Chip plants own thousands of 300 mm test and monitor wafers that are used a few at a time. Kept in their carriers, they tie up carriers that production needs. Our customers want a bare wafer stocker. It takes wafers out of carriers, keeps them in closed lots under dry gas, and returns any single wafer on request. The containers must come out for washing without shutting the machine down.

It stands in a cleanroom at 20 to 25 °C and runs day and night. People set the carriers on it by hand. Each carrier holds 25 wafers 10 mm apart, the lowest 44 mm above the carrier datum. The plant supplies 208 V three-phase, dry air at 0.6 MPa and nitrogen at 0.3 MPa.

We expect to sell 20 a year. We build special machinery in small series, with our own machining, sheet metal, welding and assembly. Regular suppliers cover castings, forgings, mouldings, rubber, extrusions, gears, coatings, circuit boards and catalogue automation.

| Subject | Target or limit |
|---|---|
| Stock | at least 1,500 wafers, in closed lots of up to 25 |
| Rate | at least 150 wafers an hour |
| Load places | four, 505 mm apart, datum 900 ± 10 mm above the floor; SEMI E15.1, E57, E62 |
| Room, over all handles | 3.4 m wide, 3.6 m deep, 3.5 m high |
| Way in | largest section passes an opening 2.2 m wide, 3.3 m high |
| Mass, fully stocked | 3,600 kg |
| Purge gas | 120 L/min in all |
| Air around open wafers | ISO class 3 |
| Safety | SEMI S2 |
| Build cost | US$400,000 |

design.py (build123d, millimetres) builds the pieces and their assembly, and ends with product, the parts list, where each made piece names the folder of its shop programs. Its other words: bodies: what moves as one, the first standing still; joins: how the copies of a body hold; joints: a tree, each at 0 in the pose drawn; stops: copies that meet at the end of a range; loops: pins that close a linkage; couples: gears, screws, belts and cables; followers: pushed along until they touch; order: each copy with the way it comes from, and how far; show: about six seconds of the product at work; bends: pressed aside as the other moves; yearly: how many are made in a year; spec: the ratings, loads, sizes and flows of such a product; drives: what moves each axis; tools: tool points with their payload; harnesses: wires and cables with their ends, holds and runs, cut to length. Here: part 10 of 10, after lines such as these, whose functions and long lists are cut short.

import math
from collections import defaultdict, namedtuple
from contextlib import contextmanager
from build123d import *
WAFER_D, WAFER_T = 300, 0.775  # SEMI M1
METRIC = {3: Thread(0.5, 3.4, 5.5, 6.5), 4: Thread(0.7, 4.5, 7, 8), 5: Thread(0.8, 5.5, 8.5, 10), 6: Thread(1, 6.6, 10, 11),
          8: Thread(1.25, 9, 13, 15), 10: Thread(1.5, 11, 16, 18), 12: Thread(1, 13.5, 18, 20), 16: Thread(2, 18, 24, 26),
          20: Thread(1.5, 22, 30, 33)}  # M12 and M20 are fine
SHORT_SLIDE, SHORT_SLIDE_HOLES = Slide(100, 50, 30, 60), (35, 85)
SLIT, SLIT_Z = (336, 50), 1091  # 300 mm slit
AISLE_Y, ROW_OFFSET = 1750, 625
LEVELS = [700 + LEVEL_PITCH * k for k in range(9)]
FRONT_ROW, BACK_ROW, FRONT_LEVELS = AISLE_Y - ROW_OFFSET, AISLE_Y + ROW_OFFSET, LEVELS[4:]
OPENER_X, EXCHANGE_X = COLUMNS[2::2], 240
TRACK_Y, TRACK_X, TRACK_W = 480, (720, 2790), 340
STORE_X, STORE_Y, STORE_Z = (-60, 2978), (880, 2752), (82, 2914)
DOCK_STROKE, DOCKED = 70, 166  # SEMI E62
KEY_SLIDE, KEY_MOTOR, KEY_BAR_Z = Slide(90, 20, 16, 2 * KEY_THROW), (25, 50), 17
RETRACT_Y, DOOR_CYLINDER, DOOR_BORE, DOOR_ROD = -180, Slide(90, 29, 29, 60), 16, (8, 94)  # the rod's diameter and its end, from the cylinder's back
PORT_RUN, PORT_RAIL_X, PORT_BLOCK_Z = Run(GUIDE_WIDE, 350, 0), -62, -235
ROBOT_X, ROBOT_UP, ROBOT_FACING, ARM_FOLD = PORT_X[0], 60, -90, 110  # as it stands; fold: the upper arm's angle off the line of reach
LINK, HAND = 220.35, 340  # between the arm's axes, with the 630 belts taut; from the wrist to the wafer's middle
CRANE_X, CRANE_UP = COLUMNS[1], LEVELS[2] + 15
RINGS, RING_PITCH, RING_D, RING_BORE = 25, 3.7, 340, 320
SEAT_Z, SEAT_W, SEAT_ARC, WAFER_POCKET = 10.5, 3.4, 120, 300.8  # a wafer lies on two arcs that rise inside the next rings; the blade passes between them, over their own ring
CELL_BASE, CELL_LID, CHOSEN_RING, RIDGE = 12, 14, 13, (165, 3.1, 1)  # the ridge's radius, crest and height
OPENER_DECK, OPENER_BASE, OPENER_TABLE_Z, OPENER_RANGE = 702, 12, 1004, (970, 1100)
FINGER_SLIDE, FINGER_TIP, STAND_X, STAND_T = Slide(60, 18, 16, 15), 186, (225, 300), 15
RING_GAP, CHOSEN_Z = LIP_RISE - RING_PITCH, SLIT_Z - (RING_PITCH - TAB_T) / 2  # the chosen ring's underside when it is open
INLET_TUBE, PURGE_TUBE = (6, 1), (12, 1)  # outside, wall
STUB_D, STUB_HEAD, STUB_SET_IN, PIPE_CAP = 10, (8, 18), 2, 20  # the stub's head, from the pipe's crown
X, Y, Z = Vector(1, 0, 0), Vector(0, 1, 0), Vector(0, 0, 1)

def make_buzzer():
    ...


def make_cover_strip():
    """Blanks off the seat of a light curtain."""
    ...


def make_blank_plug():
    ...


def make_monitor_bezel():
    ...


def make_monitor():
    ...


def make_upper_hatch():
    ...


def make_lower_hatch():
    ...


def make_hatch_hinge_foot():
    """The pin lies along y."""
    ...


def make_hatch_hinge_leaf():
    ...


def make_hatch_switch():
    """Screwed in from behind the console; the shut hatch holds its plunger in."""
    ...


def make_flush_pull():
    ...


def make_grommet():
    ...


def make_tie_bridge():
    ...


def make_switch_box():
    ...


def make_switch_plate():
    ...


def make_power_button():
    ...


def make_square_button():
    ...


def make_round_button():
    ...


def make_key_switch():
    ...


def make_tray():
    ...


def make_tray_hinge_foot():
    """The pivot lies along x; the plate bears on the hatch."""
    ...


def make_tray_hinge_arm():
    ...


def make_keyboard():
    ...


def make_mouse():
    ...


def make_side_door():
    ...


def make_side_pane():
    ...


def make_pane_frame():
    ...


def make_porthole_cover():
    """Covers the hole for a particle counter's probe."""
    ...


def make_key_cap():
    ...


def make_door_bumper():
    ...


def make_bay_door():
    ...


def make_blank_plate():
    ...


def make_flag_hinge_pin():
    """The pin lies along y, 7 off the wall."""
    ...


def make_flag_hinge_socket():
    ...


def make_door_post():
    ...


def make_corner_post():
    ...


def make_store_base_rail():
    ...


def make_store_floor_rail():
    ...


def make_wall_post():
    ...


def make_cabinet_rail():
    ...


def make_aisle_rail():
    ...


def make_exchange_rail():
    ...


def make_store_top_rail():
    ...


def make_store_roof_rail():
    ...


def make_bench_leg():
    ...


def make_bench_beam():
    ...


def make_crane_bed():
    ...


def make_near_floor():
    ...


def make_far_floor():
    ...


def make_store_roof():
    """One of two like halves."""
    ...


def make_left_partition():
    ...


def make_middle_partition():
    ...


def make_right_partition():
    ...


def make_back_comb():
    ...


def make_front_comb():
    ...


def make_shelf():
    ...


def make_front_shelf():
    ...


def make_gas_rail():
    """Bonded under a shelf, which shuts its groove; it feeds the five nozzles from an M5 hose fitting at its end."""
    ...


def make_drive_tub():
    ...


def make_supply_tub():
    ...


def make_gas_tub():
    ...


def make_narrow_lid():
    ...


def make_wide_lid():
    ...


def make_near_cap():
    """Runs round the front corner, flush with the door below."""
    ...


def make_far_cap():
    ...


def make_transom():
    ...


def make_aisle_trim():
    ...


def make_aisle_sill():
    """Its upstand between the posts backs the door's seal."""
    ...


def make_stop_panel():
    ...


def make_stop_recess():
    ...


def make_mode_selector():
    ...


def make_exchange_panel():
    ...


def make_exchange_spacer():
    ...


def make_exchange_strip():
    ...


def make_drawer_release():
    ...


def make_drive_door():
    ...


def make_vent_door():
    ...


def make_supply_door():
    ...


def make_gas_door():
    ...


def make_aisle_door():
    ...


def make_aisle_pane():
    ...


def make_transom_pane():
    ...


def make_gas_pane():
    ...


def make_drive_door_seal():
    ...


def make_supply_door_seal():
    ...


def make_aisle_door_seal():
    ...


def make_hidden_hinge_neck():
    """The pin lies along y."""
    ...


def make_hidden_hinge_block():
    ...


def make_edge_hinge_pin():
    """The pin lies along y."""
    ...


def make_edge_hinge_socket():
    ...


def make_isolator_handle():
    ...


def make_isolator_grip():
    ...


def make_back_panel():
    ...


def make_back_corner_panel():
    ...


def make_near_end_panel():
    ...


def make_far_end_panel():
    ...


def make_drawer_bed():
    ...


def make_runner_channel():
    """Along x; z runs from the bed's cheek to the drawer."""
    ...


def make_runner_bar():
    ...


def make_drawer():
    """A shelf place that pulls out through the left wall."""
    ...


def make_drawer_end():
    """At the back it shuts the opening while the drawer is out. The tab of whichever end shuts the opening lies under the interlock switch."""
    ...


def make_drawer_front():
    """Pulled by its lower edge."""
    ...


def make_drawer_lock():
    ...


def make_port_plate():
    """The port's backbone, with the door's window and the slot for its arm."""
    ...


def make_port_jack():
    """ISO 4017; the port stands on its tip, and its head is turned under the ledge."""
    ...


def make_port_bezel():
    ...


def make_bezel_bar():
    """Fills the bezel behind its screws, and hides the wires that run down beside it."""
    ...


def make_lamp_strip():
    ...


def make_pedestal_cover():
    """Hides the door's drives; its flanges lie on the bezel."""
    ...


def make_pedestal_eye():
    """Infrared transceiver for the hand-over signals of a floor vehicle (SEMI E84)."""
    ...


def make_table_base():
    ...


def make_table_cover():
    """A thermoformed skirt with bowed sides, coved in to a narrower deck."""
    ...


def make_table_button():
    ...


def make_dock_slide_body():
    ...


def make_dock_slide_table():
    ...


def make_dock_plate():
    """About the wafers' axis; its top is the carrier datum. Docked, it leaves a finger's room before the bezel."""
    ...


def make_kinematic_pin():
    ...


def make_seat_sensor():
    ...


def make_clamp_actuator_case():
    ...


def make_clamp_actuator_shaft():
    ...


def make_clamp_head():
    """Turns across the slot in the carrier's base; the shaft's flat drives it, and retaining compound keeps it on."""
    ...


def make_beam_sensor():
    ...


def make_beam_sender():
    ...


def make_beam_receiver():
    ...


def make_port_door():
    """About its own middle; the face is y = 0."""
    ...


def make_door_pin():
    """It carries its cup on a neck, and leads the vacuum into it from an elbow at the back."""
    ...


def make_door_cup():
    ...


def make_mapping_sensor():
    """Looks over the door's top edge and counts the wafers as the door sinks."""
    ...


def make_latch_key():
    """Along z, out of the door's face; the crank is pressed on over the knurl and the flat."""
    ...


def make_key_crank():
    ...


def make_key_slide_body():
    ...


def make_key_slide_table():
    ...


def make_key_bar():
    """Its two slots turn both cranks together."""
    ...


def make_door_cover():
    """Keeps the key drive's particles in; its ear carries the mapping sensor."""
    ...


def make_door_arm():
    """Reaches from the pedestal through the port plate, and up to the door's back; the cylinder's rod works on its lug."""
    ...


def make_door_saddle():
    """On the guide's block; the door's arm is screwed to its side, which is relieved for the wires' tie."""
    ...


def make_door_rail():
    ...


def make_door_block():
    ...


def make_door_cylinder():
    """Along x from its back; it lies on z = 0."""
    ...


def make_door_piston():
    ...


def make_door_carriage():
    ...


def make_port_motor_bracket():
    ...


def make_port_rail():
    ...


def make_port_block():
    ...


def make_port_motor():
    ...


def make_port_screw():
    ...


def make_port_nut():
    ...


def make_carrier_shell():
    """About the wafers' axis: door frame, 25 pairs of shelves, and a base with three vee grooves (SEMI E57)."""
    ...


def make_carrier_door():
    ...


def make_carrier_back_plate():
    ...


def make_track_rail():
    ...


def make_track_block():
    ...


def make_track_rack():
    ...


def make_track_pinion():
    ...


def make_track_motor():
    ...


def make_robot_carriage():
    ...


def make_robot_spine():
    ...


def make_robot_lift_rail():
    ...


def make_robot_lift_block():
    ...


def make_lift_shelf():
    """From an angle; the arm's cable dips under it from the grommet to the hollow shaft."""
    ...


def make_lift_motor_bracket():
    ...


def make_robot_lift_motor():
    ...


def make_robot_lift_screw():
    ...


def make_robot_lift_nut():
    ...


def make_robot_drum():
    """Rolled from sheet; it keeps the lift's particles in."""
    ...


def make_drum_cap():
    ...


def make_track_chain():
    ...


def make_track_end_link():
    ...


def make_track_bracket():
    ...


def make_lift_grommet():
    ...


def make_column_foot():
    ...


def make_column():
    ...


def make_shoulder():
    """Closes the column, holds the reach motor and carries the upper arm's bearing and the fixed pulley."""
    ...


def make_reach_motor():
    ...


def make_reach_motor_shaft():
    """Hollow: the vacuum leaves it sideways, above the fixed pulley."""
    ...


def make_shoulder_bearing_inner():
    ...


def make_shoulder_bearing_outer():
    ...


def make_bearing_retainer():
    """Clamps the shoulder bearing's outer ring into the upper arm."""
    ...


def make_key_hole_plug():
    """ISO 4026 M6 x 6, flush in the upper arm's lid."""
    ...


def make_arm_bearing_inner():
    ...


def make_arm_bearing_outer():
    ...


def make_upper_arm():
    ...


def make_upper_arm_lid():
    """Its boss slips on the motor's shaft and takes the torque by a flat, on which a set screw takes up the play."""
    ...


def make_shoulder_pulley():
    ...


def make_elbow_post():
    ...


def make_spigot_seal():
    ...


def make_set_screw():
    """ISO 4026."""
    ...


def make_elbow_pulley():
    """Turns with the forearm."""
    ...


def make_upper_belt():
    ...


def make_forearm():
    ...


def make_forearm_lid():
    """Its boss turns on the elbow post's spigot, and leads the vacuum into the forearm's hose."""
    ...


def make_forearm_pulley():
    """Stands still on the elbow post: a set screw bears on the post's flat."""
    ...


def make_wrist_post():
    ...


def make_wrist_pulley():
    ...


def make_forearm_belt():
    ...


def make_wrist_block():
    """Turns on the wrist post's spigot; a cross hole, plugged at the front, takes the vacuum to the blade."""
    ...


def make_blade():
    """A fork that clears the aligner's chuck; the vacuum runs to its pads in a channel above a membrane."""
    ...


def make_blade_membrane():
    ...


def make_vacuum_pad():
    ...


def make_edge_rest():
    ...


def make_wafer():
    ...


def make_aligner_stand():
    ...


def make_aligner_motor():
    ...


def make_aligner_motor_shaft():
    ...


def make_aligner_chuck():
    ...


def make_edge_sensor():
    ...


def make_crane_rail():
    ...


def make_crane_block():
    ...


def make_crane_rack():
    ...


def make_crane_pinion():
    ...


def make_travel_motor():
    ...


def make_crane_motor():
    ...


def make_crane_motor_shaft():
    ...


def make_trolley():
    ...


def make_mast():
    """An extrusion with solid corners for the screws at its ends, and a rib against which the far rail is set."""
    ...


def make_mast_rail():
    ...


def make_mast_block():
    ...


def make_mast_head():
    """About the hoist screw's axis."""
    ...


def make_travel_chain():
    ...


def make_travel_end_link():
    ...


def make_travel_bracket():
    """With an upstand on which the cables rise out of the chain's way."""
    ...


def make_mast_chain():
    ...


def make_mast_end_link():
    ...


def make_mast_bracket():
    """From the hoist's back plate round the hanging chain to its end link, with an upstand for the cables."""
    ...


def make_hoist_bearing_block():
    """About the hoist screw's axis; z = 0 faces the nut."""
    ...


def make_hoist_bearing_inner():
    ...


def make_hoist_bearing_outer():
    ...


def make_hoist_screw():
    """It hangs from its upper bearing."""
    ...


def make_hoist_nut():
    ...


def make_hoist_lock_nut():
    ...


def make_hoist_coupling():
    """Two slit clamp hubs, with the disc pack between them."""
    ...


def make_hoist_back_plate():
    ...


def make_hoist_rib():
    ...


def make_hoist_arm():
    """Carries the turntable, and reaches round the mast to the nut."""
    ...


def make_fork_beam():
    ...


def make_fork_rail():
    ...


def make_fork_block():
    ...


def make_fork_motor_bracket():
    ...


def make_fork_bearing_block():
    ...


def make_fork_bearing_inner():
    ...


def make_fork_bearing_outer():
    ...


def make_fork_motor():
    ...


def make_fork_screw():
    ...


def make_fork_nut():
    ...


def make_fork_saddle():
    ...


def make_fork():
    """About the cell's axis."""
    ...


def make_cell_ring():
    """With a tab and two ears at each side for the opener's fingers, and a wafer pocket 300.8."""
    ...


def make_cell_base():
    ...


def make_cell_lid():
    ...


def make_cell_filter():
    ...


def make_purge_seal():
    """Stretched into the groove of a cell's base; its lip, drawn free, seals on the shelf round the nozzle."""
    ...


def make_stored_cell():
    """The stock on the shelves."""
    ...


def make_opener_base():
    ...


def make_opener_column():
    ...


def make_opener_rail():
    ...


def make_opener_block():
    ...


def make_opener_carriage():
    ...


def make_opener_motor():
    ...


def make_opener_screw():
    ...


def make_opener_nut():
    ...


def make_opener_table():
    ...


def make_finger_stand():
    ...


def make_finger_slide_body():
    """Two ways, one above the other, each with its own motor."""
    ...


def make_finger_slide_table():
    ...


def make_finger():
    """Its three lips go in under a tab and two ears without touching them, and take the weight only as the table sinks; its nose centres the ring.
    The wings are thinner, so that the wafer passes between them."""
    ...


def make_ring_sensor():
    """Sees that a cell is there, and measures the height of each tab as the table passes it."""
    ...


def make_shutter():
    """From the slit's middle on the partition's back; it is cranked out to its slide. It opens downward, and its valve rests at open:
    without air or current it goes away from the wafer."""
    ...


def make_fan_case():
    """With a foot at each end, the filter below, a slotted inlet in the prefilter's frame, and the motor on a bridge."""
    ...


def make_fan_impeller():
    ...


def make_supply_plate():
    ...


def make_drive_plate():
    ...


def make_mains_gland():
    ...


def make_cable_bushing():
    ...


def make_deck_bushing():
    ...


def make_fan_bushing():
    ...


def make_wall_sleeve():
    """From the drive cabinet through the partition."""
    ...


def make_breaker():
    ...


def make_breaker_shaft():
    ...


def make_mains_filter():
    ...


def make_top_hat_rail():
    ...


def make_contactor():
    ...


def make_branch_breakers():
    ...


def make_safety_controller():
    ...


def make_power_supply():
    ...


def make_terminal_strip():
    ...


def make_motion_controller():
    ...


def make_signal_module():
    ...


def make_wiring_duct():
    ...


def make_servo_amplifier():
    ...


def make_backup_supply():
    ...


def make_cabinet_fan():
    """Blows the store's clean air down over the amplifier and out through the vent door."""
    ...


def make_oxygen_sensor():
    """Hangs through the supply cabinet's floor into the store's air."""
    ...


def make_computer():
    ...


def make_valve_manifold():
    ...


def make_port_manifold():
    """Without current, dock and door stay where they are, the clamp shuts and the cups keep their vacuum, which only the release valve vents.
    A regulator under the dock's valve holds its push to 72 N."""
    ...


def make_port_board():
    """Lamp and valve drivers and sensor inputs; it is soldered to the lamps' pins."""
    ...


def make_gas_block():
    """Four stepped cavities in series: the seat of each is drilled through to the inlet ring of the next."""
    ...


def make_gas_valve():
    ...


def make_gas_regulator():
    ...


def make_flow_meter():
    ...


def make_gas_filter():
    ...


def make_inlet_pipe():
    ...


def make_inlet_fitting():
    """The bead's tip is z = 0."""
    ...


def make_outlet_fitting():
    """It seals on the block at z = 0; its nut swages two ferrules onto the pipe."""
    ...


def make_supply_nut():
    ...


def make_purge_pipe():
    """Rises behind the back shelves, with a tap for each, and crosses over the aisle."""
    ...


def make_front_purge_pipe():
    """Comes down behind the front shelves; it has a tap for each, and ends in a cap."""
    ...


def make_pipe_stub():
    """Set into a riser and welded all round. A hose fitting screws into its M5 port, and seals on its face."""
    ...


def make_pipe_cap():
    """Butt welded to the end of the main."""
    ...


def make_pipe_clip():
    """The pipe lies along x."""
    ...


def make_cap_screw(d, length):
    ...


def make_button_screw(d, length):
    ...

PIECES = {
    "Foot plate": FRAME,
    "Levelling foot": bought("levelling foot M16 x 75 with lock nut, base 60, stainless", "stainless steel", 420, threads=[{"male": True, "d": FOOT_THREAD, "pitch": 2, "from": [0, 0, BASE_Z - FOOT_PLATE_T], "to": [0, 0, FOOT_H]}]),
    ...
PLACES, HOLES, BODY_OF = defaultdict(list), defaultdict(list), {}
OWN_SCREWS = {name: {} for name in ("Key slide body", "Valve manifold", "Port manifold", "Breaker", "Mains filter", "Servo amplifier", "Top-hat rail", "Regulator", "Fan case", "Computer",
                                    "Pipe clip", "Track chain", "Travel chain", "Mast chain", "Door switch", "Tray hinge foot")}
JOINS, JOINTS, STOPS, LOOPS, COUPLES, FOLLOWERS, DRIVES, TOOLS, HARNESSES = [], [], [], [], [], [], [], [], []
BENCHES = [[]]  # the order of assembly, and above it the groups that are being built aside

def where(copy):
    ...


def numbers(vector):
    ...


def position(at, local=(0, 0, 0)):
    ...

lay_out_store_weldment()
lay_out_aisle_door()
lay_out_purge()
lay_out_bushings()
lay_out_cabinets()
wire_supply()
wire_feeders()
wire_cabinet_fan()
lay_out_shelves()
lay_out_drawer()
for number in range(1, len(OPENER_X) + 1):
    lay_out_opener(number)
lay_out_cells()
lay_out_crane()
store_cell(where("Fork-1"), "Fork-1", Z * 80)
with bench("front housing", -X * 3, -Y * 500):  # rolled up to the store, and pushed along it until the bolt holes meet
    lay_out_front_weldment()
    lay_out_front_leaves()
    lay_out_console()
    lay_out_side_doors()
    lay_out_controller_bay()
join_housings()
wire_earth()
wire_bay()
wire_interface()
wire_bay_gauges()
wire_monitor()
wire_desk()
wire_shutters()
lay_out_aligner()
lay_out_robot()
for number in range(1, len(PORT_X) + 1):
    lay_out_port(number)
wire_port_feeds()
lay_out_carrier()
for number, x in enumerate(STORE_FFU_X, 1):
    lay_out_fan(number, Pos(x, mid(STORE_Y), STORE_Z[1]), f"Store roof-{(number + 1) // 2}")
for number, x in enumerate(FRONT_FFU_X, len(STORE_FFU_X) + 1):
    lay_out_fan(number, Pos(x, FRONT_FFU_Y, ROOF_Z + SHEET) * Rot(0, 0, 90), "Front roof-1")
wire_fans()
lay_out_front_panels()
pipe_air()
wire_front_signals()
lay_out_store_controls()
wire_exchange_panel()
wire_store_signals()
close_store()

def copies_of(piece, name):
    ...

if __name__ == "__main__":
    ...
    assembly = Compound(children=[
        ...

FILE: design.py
        *copies_of(make_buzzer(), "Buzzer"),  # Buzzer
        *copies_of(make_cover_strip(), "Cover strip"),  # Cover strip
        *copies_of(make_blank_plug(), "Blank plug"),  # Blank plug
        *copies_of(make_monitor_bezel(), "Monitor bezel"),  # Monitor bezel
        *copies_of(make_monitor(), "Monitor"),  # Monitor
        *copies_of(make_upper_hatch(), "Upper hatch"),  # Upper hatch
        *copies_of(make_lower_hatch(), "Lower hatch"),  # Lower hatch
        *copies_of(make_hatch_hinge_foot(), "Hatch hinge foot"),  # Hatch hinge foot
        *copies_of(make_hatch_hinge_leaf(), "Hatch hinge leaf"),  # Hatch hinge leaf
        *copies_of(make_hatch_switch(), "Hatch switch"),  # Hatch switch
        *copies_of(make_flush_pull(), "Flush pull"),  # Flush pull
        *copies_of(make_grommet(), "Grommet"),  # Grommet
        *copies_of(make_tie_bridge(), "Tie bridge"),  # Tie bridge
        *copies_of(make_switch_box(), "Switch box"),  # Switch box
        *copies_of(make_switch_plate(), "Switch plate"),  # Switch plate
        *copies_of(make_power_button(), "Power button"),  # Power button
        *copies_of(make_square_button(), "Square button"),  # Square button
        *copies_of(make_round_button(), "Round button"),  # Round button
        *copies_of(make_key_switch(), "Key switch"),  # Key switch
        *copies_of(make_tray(), "Tray"),  # Tray
        *copies_of(make_tray_hinge_foot(), "Tray hinge foot"),  # Tray hinge foot
        *copies_of(make_tray_hinge_arm(), "Tray hinge arm"),  # Tray hinge arm
        *copies_of(make_keyboard(), "Keyboard"),  # Keyboard
        *copies_of(make_mouse(), "Mouse"),  # Mouse
        *copies_of(make_side_door(), "Side door"),  # Side door
        *copies_of(make_side_pane(), "Side pane"),  # Side pane
        *copies_of(make_pane_frame(), "Pane frame"),  # Pane frame
        *copies_of(make_porthole_cover(), "Porthole cover"),  # Porthole cover
        *copies_of(make_key_cap(), "Key cap"),  # Key cap
        *copies_of(make_door_bumper(), "Door bumper"),  # Door bumper
        *copies_of(make_bay_door(), "Bay door"),  # Bay door
        *copies_of(make_blank_plate(), "Blank plate"),  # Blank plate
        *copies_of(make_flag_hinge_pin(), "Flag hinge pin"),  # Flag hinge pin
        *copies_of(make_flag_hinge_socket(), "Flag hinge socket"),  # Flag hinge socket
        *copies_of(make_door_post(), "Door post"),  # Door post
        *copies_of(make_corner_post(), "Corner post"),  # Corner post
        *copies_of(make_store_base_rail(), "Store base rail"),  # Store base rail
        *copies_of(make_store_floor_rail(), "Store floor rail"),  # Store floor rail
        *copies_of(make_wall_post(), "Wall post"),  # Wall post
        *copies_of(make_cabinet_rail(), "Cabinet rail"),  # Cabinet rail
        *copies_of(make_aisle_rail(), "Aisle rail"),  # Aisle rail
        *copies_of(make_exchange_rail(), "Exchange rail"),  # Exchange rail
        *copies_of(make_store_top_rail(), "Store top rail"),  # Store top rail
        *copies_of(make_store_roof_rail(), "Store roof rail"),  # Store roof rail
        *copies_of(make_bench_leg(), "Bench leg"),  # Bench leg
        *copies_of(make_bench_beam(), "Bench beam"),  # Bench beam
        *copies_of(make_crane_bed(), "Crane bed"),  # Crane bed
        *copies_of(make_near_floor(), "Near floor"),  # Near floor
        *copies_of(make_far_floor(), "Far floor"),  # Far floor
        *copies_of(make_store_roof(), "Store roof"),  # Store roof
        *copies_of(make_left_partition(), "Left partition"),  # Left partition
        *copies_of(make_middle_partition(), "Middle partition"),  # Middle partition
        *copies_of(make_right_partition(), "Right partition"),  # Right partition
        *copies_of(make_back_comb(), "Back comb"),  # Back comb
        *copies_of(make_front_comb(), "Front comb"),  # Front comb
        *copies_of(make_shelf(), "Shelf"),  # Shelf
        *copies_of(make_front_shelf(), "Front shelf"),  # Front shelf
        *copies_of(make_gas_rail(), "Gas rail"),  # Gas rail
        *copies_of(make_drive_tub(), "Drive tub"),  # Drive tub
        *copies_of(make_supply_tub(), "Supply tub"),  # Supply tub
        *copies_of(make_gas_tub(), "Gas tub"),  # Gas tub
        *copies_of(make_narrow_lid(), "Narrow lid"),  # Narrow lid
        *copies_of(make_wide_lid(), "Wide lid"),  # Wide lid
        *copies_of(make_near_cap(), "Near cap"),  # Near cap
        *copies_of(make_far_cap(), "Far cap"),  # Far cap
        *copies_of(make_transom(), "Transom"),  # Transom
        *copies_of(make_aisle_trim(), "Aisle trim"),  # Aisle trim
        *copies_of(make_aisle_sill(), "Aisle sill"),  # Aisle sill
        *copies_of(make_stop_panel(), "Stop panel"),  # Stop panel
        *copies_of(make_stop_recess(), "Stop recess"),  # Stop recess
        *copies_of(make_mode_selector(), "Mode selector"),  # Mode selector
        *copies_of(make_exchange_panel(), "Exchange panel"),  # Exchange panel
        *copies_of(make_exchange_spacer(), "Exchange spacer"),  # Exchange spacer
        *copies_of(make_exchange_strip(), "Exchange strip"),  # Exchange strip

        *copies_of(make_drawer_release(), "Drawer release"),  # Drawer release
        *copies_of(make_drive_door(), "Drive door"),  # Drive door
        *copies_of(make_vent_door(), "Vent door"),  # Vent door
        *copies_of(make_supply_door(), "Supply door"),  # Supply door
        *copies_of(make_gas_door(), "Gas door"),  # Gas door
        *copies_of(make_aisle_door(), "Aisle door"),  # Aisle door
        *copies_of(make_aisle_pane(), "Aisle pane"),  # Aisle pane
        *copies_of(make_transom_pane(), "Transom pane"),  # Transom pane
        *copies_of(make_gas_pane(), "Gas pane"),  # Gas pane
        *copies_of(make_drive_door_seal(), "Drive door seal"),  # Drive door seal
        *copies_of(make_supply_door_seal(), "Supply door seal"),  # Supply door seal
        *copies_of(make_aisle_door_seal(), "Aisle door seal"),  # Aisle door seal
        *copies_of(make_hidden_hinge_neck(), "Hidden hinge neck"),  # Hidden hinge neck
        *copies_of(make_hidden_hinge_block(), "Hidden hinge block"),  # Hidden hinge block
        *copies_of(make_edge_hinge_pin(), "Edge hinge pin"),  # Edge hinge pin
        *copies_of(make_edge_hinge_socket(), "Edge hinge socket"),  # Edge hinge socket
        *copies_of(make_isolator_handle(), "Isolator handle"),  # Isolator handle
        *copies_of(make_isolator_grip(), "Isolator grip"),  # Isolator grip
        *copies_of(make_back_panel(), "Back panel"),  # Back panel
        *copies_of(make_back_corner_panel(), "Back corner panel"),  # Back corner panel
        *copies_of(make_near_end_panel(), "Near end panel"),  # Near end panel
        *copies_of(make_far_end_panel(), "Far end panel"),  # Far end panel
        *copies_of(make_drawer_bed(), "Drawer bed"),  # Drawer bed
        *copies_of(make_runner_channel(), "Runner channel"),  # Runner channel
        *copies_of(make_runner_bar(), "Runner bar"),  # Runner bar
        *copies_of(make_drawer(), "Drawer"),  # Drawer
        *copies_of(make_drawer_end(), "Drawer end"),  # Drawer end
        *copies_of(make_drawer_front(), "Drawer front"),  # Drawer front
        *copies_of(make_drawer_lock(), "Drawer lock"),  # Drawer lock
        *copies_of(make_port_plate(), "Port plate"),  # Port plate
        *copies_of(make_port_jack(), "Port jack"),  # Port jack
        *copies_of(make_port_bezel(), "Port bezel"),  # Port bezel
        *copies_of(make_bezel_bar(), "Bezel bar"),  # Bezel bar
        *copies_of(make_lamp_strip(), "Lamp strip"),  # Lamp strip
        *copies_of(make_pedestal_cover(), "Pedestal cover"),  # Pedestal cover
        *copies_of(make_pedestal_eye(), "Pedestal eye"),  # Pedestal eye
        *copies_of(make_table_base(), "Table base"),  # Table base
        *copies_of(make_table_cover(), "Table cover"),  # Table cover
        *copies_of(make_table_button(), "Table button"),  # Table button
        *copies_of(make_dock_slide_body(), "Dock slide body"),  # Dock slide body
        *copies_of(make_dock_slide_table(), "Dock slide table"),  # Dock slide table
        *copies_of(make_dock_plate(), "Dock plate"),  # Dock plate
        *copies_of(make_kinematic_pin(), "Kinematic pin"),  # Kinematic pin
        *copies_of(make_seat_sensor(), "Seat sensor"),  # Seat sensor
        *copies_of(make_clamp_actuator_case(), "Clamp actuator case"),  # Clamp actuator case
        *copies_of(make_clamp_actuator_shaft(), "Clamp actuator shaft"),  # Clamp actuator shaft
        *copies_of(make_clamp_head(), "Clamp head"),  # Clamp head
        *copies_of(make_beam_sensor(), "Beam sensor"),  # Beam sensor
        *copies_of(make_beam_sender(), "Beam sender"),  # Beam sender
        *copies_of(make_beam_receiver(), "Beam receiver"),  # Beam receiver
        *copies_of(make_port_door(), "Port door"),  # Port door
        *copies_of(make_door_pin(), "Door pin"),  # Door pin
        *copies_of(make_door_cup(), "Door cup"),  # Door cup
        *copies_of(make_mapping_sensor(), "Mapping sensor"),  # Mapping sensor
        *copies_of(make_latch_key(), "Latch key"),  # Latch key
        *copies_of(make_key_crank(), "Key crank"),  # Key crank
        *copies_of(make_key_slide_body(), "Key slide body"),  # Key slide body
        *copies_of(make_key_slide_table(), "Key slide table"),  # Key slide table
        *copies_of(make_key_bar(), "Key bar"),  # Key bar
        *copies_of(make_door_cover(), "Door cover"),  # Door cover
        *copies_of(make_door_arm(), "Door arm"),  # Door arm
        *copies_of(make_door_carriage(), "Door carriage"),  # Door carriage
        *copies_of(make_port_motor_bracket(), "Port motor bracket"),  # Port motor bracket
        *copies_of(make_port_rail(), "Port rail"),  # Port rail
        *copies_of(make_port_block(), "Port block"),  # Port block
        *copies_of(make_door_rail(), "Door rail"),  # Door rail
        *copies_of(make_door_block(), "Door block"),  # Door block
        *copies_of(make_door_saddle(), "Door saddle"),  # Door saddle
        *copies_of(make_door_cylinder(), "Door cylinder"),  # Door cylinder
        *copies_of(make_door_piston(), "Door piston"),  # Door piston
        *copies_of(make_port_motor(), "Port motor"),  # Port motor
        *copies_of(make_port_screw(), "Port screw"),  # Port screw
        *copies_of(make_port_nut(), "Port nut"),  # Port nut
        *copies_of(make_carrier_shell(), "Carrier shell"),  # Carrier shell
        *copies_of(make_carrier_door(), "Carrier door"),  # Carrier door
        *copies_of(make_carrier_back_plate(), "Carrier back plate"),  # Carrier back plate
        *copies_of(make_track_rail(), "Track rail"),  # Track rail
        *copies_of(make_track_block(), "Track block"),  # Track block
        *copies_of(make_track_rack(), "Track rack"),  # Track rack
        *copies_of(make_track_pinion(), "Track pinion"),  # Track pinion
        *copies_of(make_track_motor(), "Track motor"),  # Track motor
        *copies_of(make_robot_carriage(), "Robot carriage"),  # Robot carriage
        *copies_of(make_robot_spine(), "Robot spine"),  # Robot spine
        *copies_of(make_robot_lift_rail(), "Robot lift rail"),  # Robot lift rail
        *copies_of(make_robot_lift_block(), "Robot lift block"),  # Robot lift block
        *copies_of(make_lift_shelf(), "Lift shelf"),  # Lift shelf
        *copies_of(make_lift_motor_bracket(), "Lift motor bracket"),  # Lift motor bracket
        *copies_of(make_robot_lift_motor(), "Robot lift motor"),  # Robot lift motor
        *copies_of(make_robot_lift_screw(), "Robot lift screw"),  # Robot lift screw
        *copies_of(make_robot_lift_nut(), "Robot lift nut"),  # Robot lift nut
        *copies_of(make_robot_drum(), "Robot drum"),  # Robot drum
        *copies_of(make_drum_cap(), "Drum cap"),  # Drum cap
        *copies_of(make_track_chain(), "Track chain"),  # Track chain
        *copies_of(make_track_end_link(), "Track end link"),  # Track end link
        *copies_of(make_track_bracket(), "Track bracket"),  # Track bracket
        *copies_of(make_lift_grommet(), "Lift grommet"),  # Lift grommet
        *copies_of(make_column_foot(), "Column foot"),  # Column foot
        *copies_of(make_column(), "Column"),  # Column
        *copies_of(make_shoulder(), "Shoulder"),  # Shoulder
        *copies_of(make_reach_motor(), "Reach motor"),  # Reach motor
        *copies_of(make_reach_motor_shaft(), "Reach motor shaft"),  # Reach motor shaft
        *copies_of(make_shoulder_bearing_inner(), "Shoulder bearing inner"),  # Shoulder bearing inner
        *copies_of(make_shoulder_bearing_outer(), "Shoulder bearing outer"),  # Shoulder bearing outer
        *copies_of(make_bearing_retainer(), "Bearing retainer"),  # Bearing retainer
        *copies_of(make_key_hole_plug(), "Key hole plug"),  # Key hole plug
        *copies_of(make_arm_bearing_inner(), "Arm bearing inner"),  # Arm bearing inner
        *copies_of(make_arm_bearing_outer(), "Arm bearing outer"),  # Arm bearing outer
        *copies_of(make_upper_arm(), "Upper arm"),  # Upper arm
        *copies_of(make_upper_arm_lid(), "Upper arm lid"),  # Upper arm lid
        *copies_of(make_shoulder_pulley(), "Shoulder pulley"),  # Shoulder pulley
        *copies_of(make_elbow_post(), "Elbow post"),  # Elbow post
        *copies_of(make_spigot_seal(), "Spigot seal"),  # Spigot seal
        *copies_of(make_set_screw(), "Set screw"),  # Set screw
        *copies_of(make_elbow_pulley(), "Elbow pulley"),  # Elbow pulley
        *copies_of(make_upper_belt(), "Upper belt"),  # Upper belt
        *copies_of(make_forearm(), "Forearm"),  # Forearm
        *copies_of(make_forearm_lid(), "Forearm lid"),  # Forearm lid
        *copies_of(make_forearm_pulley(), "Forearm pulley"),  # Forearm pulley
        *copies_of(make_wrist_post(), "Wrist post"),  # Wrist post
        *copies_of(make_wrist_pulley(), "Wrist pulley"),  # Wrist pulley
        *copies_of(make_forearm_belt(), "Forearm belt"),  # Forearm belt
        *copies_of(make_wrist_block(), "Wrist block"),  # Wrist block
        *copies_of(make_blade(), "Blade"),  # Blade
        *copies_of(make_blade_membrane(), "Blade membrane"),  # Blade membrane
        *copies_of(make_vacuum_pad(), "Vacuum pad"),  # Vacuum pad
        *copies_of(make_edge_rest(), "Edge rest"),  # Edge rest
        *copies_of(make_wafer(), "Wafer"),  # Wafer
        *copies_of(make_aligner_stand(), "Aligner stand"),  # Aligner stand
        *copies_of(make_aligner_motor(), "Aligner motor"),  # Aligner motor
        *copies_of(make_aligner_motor_shaft(), "Aligner motor shaft"),  # Aligner motor shaft
        *copies_of(make_aligner_chuck(), "Aligner chuck"),  # Aligner chuck
        *copies_of(make_edge_sensor(), "Edge sensor"),  # Edge sensor
        *copies_of(make_crane_rail(), "Crane rail"),  # Crane rail
        *copies_of(make_crane_block(), "Crane block"),  # Crane block
        *copies_of(make_crane_rack(), "Crane rack"),  # Crane rack
        *copies_of(make_crane_pinion(), "Crane pinion"),  # Crane pinion
        *copies_of(make_travel_motor(), "Travel motor"),  # Travel motor
        *copies_of(make_crane_motor(), "Crane motor"),  # Crane motor
        *copies_of(make_crane_motor_shaft(), "Crane motor shaft"),  # Crane motor shaft
        *copies_of(make_trolley(), "Trolley"),  # Trolley
        *copies_of(make_mast(), "Mast"),  # Mast
        *copies_of(make_mast_rail(), "Mast rail"),  # Mast rail
        *copies_of(make_mast_block(), "Mast block"),  # Mast block
        *copies_of(make_mast_head(), "Mast head"),  # Mast head
        *copies_of(make_travel_chain(), "Travel chain"),  # Travel chain
        *copies_of(make_travel_end_link(), "Travel end link"),  # Travel end link
        *copies_of(make_travel_bracket(), "Travel bracket"),  # Travel bracket
        *copies_of(make_mast_chain(), "Mast chain"),  # Mast chain
        *copies_of(make_mast_end_link(), "Mast end link"),  # Mast end link
        *copies_of(make_mast_bracket(), "Mast bracket"),  # Mast bracket
        *copies_of(make_hoist_bearing_block(), "Hoist bearing block"),  # Hoist bearing block
        *copies_of(make_hoist_bearing_inner(), "Hoist bearing inner"),  # Hoist bearing inner
        *copies_of(make_hoist_bearing_outer(), "Hoist bearing outer"),  # Hoist bearing outer
        *copies_of(make_hoist_screw(), "Hoist screw"),  # Hoist screw
        *copies_of(make_hoist_nut(), "Hoist nut"),  # Hoist nut
        *copies_of(make_hoist_lock_nut(), "Hoist lock nut"),  # Hoist lock nut
        *copies_of(make_hoist_coupling(), "Hoist coupling"),  # Hoist coupling
        *copies_of(make_hoist_back_plate(), "Hoist back plate"),  # Hoist back plate
        *copies_of(make_hoist_rib(), "Hoist rib"),  # Hoist rib
        *copies_of(make_hoist_arm(), "Hoist arm"),  # Hoist arm
        *copies_of(make_fork_beam(), "Fork beam"),  # Fork beam
        *copies_of(make_fork_rail(), "Fork rail"),  # Fork rail
        *copies_of(make_fork_block(), "Fork block"),  # Fork block
        *copies_of(make_fork_motor_bracket(), "Fork motor bracket"),  # Fork motor bracket
        *copies_of(make_fork_bearing_block(), "Fork bearing block"),  # Fork bearing block
        *copies_of(make_fork_bearing_inner(), "Fork bearing inner"),  # Fork bearing inner
        *copies_of(make_fork_bearing_outer(), "Fork bearing outer"),  # Fork bearing outer
        *copies_of(make_fork_motor(), "Fork motor"),  # Fork motor
        *copies_of(make_fork_screw(), "Fork screw"),  # Fork screw
        *copies_of(make_fork_nut(), "Fork nut"),  # Fork nut
        *copies_of(make_fork_saddle(), "Fork saddle"),  # Fork saddle
        *copies_of(make_fork(), "Fork"),  # Fork
        *copies_of(make_cell_ring(), "Cell ring"),  # Cell ring
        *copies_of(make_cell_base(), "Cell base"),  # Cell base
        *copies_of(make_cell_lid(), "Cell lid"),  # Cell lid
        *copies_of(make_cell_filter(), "Cell filter"),  # Cell filter
        *copies_of(make_purge_seal(), "Purge seal"),  # Purge seal
        *copies_of(make_stored_cell(), "Stored cell"),  # Stored cell
        *copies_of(make_opener_base(), "Opener base"),  # Opener base
        *copies_of(make_opener_column(), "Opener column"),  # Opener column
        *copies_of(make_opener_rail(), "Opener rail"),  # Opener rail
        *copies_of(make_opener_block(), "Opener block"),  # Opener block
        *copies_of(make_opener_carriage(), "Opener carriage"),  # Opener carriage
        *copies_of(make_opener_motor(), "Opener motor"),  # Opener motor
        *copies_of(make_opener_screw(), "Opener screw"),  # Opener screw
        *copies_of(make_opener_nut(), "Opener nut"),  # Opener nut
        *copies_of(make_opener_table(), "Opener table"),  # Opener table
        *copies_of(make_finger_stand(), "Finger stand"),  # Finger stand
        *copies_of(make_finger_slide_body(), "Finger slide body"),  # Finger slide body
        *copies_of(make_finger_slide_table(), "Finger slide table"),  # Finger slide table
        *copies_of(make_finger(), "Finger"),  # Finger
        *copies_of(make_ring_sensor(), "Ring sensor"),  # Ring sensor
        *copies_of(make_shutter(), "Shutter"),  # Shutter
        *copies_of(make_fan_case(), "Fan case"),  # Fan case
        *copies_of(make_fan_impeller(), "Fan impeller"),  # Fan impeller
        *copies_of(make_supply_plate(), "Supply plate"),  # Supply plate
        *copies_of(make_drive_plate(), "Drive plate"),  # Drive plate
        *copies_of(make_mains_gland(), "Mains gland"),  # Mains gland
        *copies_of(make_cable_bushing(), "Cable bushing"),  # Cable bushing
        *copies_of(make_deck_bushing(), "Deck bushing"),  # Deck bushing
        *copies_of(make_fan_bushing(), "Fan bushing"),  # Fan bushing
        *copies_of(make_wall_sleeve(), "Wall sleeve"),  # Wall sleeve
        *copies_of(make_breaker(), "Breaker"),  # Breaker
        *copies_of(make_breaker_shaft(), "Breaker shaft"),  # Breaker shaft
        *copies_of(make_mains_filter(), "Mains filter"),  # Mains filter
        *copies_of(make_top_hat_rail(), "Top-hat rail"),  # Top-hat rail
        *copies_of(make_contactor(), "Contactor"),  # Contactor
        *copies_of(make_branch_breakers(), "Branch breakers"),  # Branch breakers
        *copies_of(make_safety_controller(), "Safety controller"),  # Safety controller
        *copies_of(make_power_supply(), "Power supply"),  # Power supply
        *copies_of(make_terminal_strip(), "Terminal strip"),  # Terminal strip
        *copies_of(make_motion_controller(), "Motion controller"),  # Motion controller
        *copies_of(make_signal_module(), "Signal module"),  # Signal module
        *copies_of(make_wiring_duct(), "Wiring duct"),  # Wiring duct
        *copies_of(make_servo_amplifier(), "Servo amplifier"),  # Servo amplifier
        *copies_of(make_backup_supply(), "Backup supply"),  # Backup supply
        *copies_of(make_cabinet_fan(), "Cabinet fan"),  # Cabinet fan
        *copies_of(make_oxygen_sensor(), "Oxygen sensor"),  # Oxygen sensor
        *copies_of(make_computer(), "Computer"),  # Computer
        *copies_of(make_valve_manifold(), "Valve manifold"),  # Valve manifold
        *copies_of(make_port_manifold(), "Port manifold"),  # Port manifold
        *copies_of(make_port_board(), "Port board"),  # Port board
        *copies_of(make_gas_block(), "Gas block"),  # Gas block
        *copies_of(make_gas_valve(), "Gas valve"),  # Gas valve
        *copies_of(make_gas_regulator(), "Gas regulator"),  # Gas regulator
        *copies_of(make_flow_meter(), "Flow meter"),  # Flow meter
        *copies_of(make_gas_filter(), "Gas filter"),  # Gas filter
        *copies_of(make_inlet_pipe(), "Inlet pipe"),  # Inlet pipe
        *copies_of(make_inlet_fitting(), "Inlet fitting"),  # Inlet fitting
        *copies_of(make_supply_nut(), "Supply nut"),  # Supply nut
        *copies_of(make_outlet_fitting(), "Outlet fitting"),  # Outlet fitting
        *copies_of(make_purge_pipe(), "Purge pipe"),  # Purge pipe
        *copies_of(make_front_purge_pipe(), "Front purge pipe"),  # Front purge pipe
        *copies_of(make_pipe_stub(), "Pipe stub"),  # Pipe stub
        *copies_of(make_pipe_cap(), "Pipe cap"),  # Pipe cap
        *copies_of(make_pipe_clip(), "Pipe clip"),  # Pipe clip
        *copies_of(make_button_screw(3, 8), "Button screw M3x8"),  # Button screw M3x8
        *copies_of(make_button_screw(4, 4), "Button screw M4x4"),  # Button screw M4x4
        *copies_of(make_button_screw(4, 5), "Button screw M4x5"),  # Button screw M4x5
        *copies_of(make_button_screw(4, 6), "Button screw M4x6"),  # Button screw M4x6
        *copies_of(make_button_screw(4, 8), "Button screw M4x8"),  # Button screw M4x8
        *copies_of(make_button_screw(4, 10), "Button screw M4x10"),  # Button screw M4x10
        *copies_of(make_button_screw(4, 40), "Button screw M4x40"),  # Button screw M4x40
        *copies_of(make_cap_screw(3, 12), "Cap screw M3x12"),  # Cap screw M3x12
        *copies_of(make_cap_screw(3, 16), "Cap screw M3x16"),  # Cap screw M3x16
        *copies_of(make_cap_screw(3, 20), "Cap screw M3x20"),  # Cap screw M3x20
        *copies_of(make_cap_screw(4, 12), "Cap screw M4x12"),  # Cap screw M4x12
        *copies_of(make_cap_screw(4, 20), "Cap screw M4x20"),  # Cap screw M4x20
        *copies_of(make_cap_screw(4, 25), "Cap screw M4x25"),  # Cap screw M4x25
        *copies_of(make_cap_screw(4, 50), "Cap screw M4x50"),  # Cap screw M4x50
        *copies_of(make_cap_screw(5, 8), "Cap screw M5x8"),  # Cap screw M5x8
        *copies_of(make_cap_screw(5, 12), "Cap screw M5x12"),  # Cap screw M5x12
        *copies_of(make_cap_screw(5, 16), "Cap screw M5x16"),  # Cap screw M5x16
        *copies_of(make_cap_screw(5, 20), "Cap screw M5x20"),  # Cap screw M5x20
        *copies_of(make_cap_screw(5, 25), "Cap screw M5x25"),  # Cap screw M5x25
        *copies_of(make_cap_screw(5, 35), "Cap screw M5x35"),  # Cap screw M5x35
        *copies_of(make_cap_screw(6, 20), "Cap screw M6x20"),  # Cap screw M6x20
        *copies_of(make_cap_screw(6, 25), "Cap screw M6x25"),  # Cap screw M6x25
        *copies_of(make_cap_screw(6, 30), "Cap screw M6x30"),  # Cap screw M6x30
        *copies_of(make_cap_screw(8, 20), "Cap screw M8x20"),  # Cap screw M8x20
        *copies_of(make_cap_screw(8, 30), "Cap screw M8x30"),  # Cap screw M8x30
        *copies_of(make_cap_screw(10, 50), "Cap screw M10x50"),  # Cap screw M10x50
    ])


def entry(name):
    """A piece as product lists it: a made one with its folder, a bought one with its tapped holes and its own screws."""
    if "bought" not in PIECES[name]:
        return {"folder": name.lower().replace(" ", "_"), **PIECES[name]}
    tapped = [{"male": False, "d": h.d, "pitch": METRIC[h.d].pitch, "from": h.at, "to": numbers(Vector(h.at) + Vector(h.way) * h.depth)}
              for h in HOLES[name] if h.kind == "tap"]
    screws = [{"male": True, "d": s.d, "pitch": METRIC[s.d].pitch, "from": numbers(Vector(s.at) + Vector(s.way) * s.grip), "to": numbers(Vector(s.at) + Vector(s.way) * s.length)}
              for s in OWN_SCREWS.get(name, {}).values()]
    threads = PIECES[name].get("threads", []) + tapped + screws
    return {**PIECES[name], **({"threads": threads} if threads else {})}


def fingers(level):
    return {f"opener 1 {side} {level} finger": FINGER_SLIDE.stroke for side in ("left", "right")}


AT_LIPS = CHOSEN_Z - CELL_BASE - (CHOSEN_RING - 1) * RING_PITCH - OPENER_TABLE_Z
AT_SEAT = CHOSEN_Z + SEAT_Z - where("Wafer-1").position.Z
AT_CELL = ARM_FOLD - math.degrees(math.acos((FRONT_ROW - TRACK_Y - HAND) / (2 * LINK)))
SET_DOWN = LEVELS[2] - CRANE_UP

product = {
    "name": "Bare wafer stocker",
    "yearly": 20,
    "pieces": {name: entry(name) for name in PIECES},
    "bodies": {body: [copy for copy in BODY_OF if BODY_OF[copy] == body] for body in dict.fromkeys(["frame", *BODY_OF.values()])},
    "joins": JOINS,
    "joints": JOINTS,
    "stops": STOPS,
    "loops": LOOPS,
    "couples": COUPLES,
    "followers": FOLLOWERS,
    "bends": [[f"Door cup-{n}", "Carrier door-1"] for n in (1, 2)],
    "drives": DRIVES,
    "tools": TOOLS,
    "order": BENCHES[0],
    # Mains, three-phase 208 V 20 A: supply breaker, filter, then two branches.
    #   Two contactors in series, drive breaker, two amplifiers: one in the bay for the robot, one in the drive cabinet for the crane and the openers.
    #   Branch breakers, 6 A: six fan units (1 kW), and the power supply.
    #   Earth: from the mains to the earth terminals, and on to the amplifiers, the fan units and a screw on each frame (Store earth, Front earth).
    # 24 V 20 A from the power supply, buffered by a battery unit, to the fused terminals of the drive cabinet and of the bay (Feeders, Bay feed).
    #   Drive cabinet: its fan; the store's controller, with fingers and cell sensors (Opener, Crane), flow meter, oxygen sensor, drawer lock and exchange lamps (Store signals).
    #   Bay: computer, monitor, port boards (Port feeds), aligner; the front's controller, with valves, shutters and vacuum gauges;
    #   the signal module, with the console's switches, signal tower, sounder and header gauges (Front signals).
    # Safety controller, 24 V, two channels (Store signals, Front signals): 4 stop buttons in series, one of them in the aisle, drop the contactors;
    #   7 door and 2 hatch switches and the oxygen alarm in series take the torque off both amplifiers and shut the gas valve.
    #   Both stay off until the console's reset button is pressed, whose line runs through the contactors' mirror contacts.
    #   The drawer's switch, on inputs of its own, holds the torque off while the drawer is neither shut nor right out.
    # USB, 5 V 0.5 A from the monitor's hub: keyboard and mouse (Desk).
    "harnesses": HARNESSES,
    "show": [
        {"move": {"port 1 clamp": 90, "port 1 dock": DOCK_STROKE, "port 3 door": DOOR_CYLINDER.stroke, "fork": ROW_OFFSET, "opener 1 lift": AT_LIPS + RING_GAP,
                  "robot track": OPENER_X[0] - ROBOT_X, "robot turn": -180, "robot lift": AT_SEAT + 2.5, **{f"fan {n}": 1440 for n in range(1, 7)}}, "seconds": 1.3},
        {"move": {"port 1 keys": KEY_SLIDE.stroke, "port 3 lift": -PORT_RUN.travel, "shutter 1": SHORT_SLIDE.stroke, "crane lift": SET_DOWN,
                  "aligner": 360, **fingers("upper")}, "seconds": 1.5},
        {"move": {"opener 1 lift": AT_LIPS, "upper rings": RING_GAP, "crane lift": 0}, "seconds": 0.3},
        {"move": {"fork": 0, **fingers("lower")}, "seconds": 1.3},
        {"move": {"opener 1 lift": AT_LIPS - RING_GAP, "chosen ring": RING_GAP, "upper rings": 2 * RING_GAP}, "seconds": 0.3},
        {"move": {"robot reach": AT_CELL, "crane travel": OPENER_X[1] - CRANE_X, "crane turn": 180, "crane lift": LEVELS[7] - LEVELS[2]}, "seconds": 2.5},
        {"move": {"robot lift": AT_SEAT, "fork": ROW_OFFSET, "port 3 lift": 0}, "seconds": 1.4},
    ],
    "spec": {
        "size": [3038, 3226, 3150],
        "grams": 2_800_000,
        "volts": 208,
        "watts": 6000,
        "wafer": WAFER_D,
        "range_c": [20, 25],
        "bar": 3,
        "meets": ["N2"],
        "wetted": ["Gas block-1", "Inlet pipe-1", "Purge pipe-1"],
        "flows": [{"of": "nitrogen", "bar": 3, "in": numbers(position(where("Inlet fitting-1"), -Z * 2)), "out": numbers(position(where(f"Pipe stub-{len(LEVELS) + 1}"), Z * (STUB_HEAD[1] - 2))), "bore": INLET_TUBE[0] - 2 * INLET_TUBE[1]}],
        "mates": [*([f"Dock plate-{n}", "load port"] for n in (2, 3, 4)), *([f"Port door-{n}", "port door"] for n in (2, 3, 4)),
                  ["Wafer-1", "wafer 300"], ["Cell ring-25", "wafer pocket 300", numbers(position(where("Cell ring-25"), (0, 0, SEAT_Z))), (0, 0, 1)],
                  ["Inlet fitting-1", "face seal 1/4 male"], ["Fan case-1", "FFU"],
                  *([f"{side} partition-1", "slit 300", (x, STORE_Y[0], SLIT_Z), (0, -1, 0)] for side, x in zip(("Middle", "Right"), OPENER_X))],
    },
}
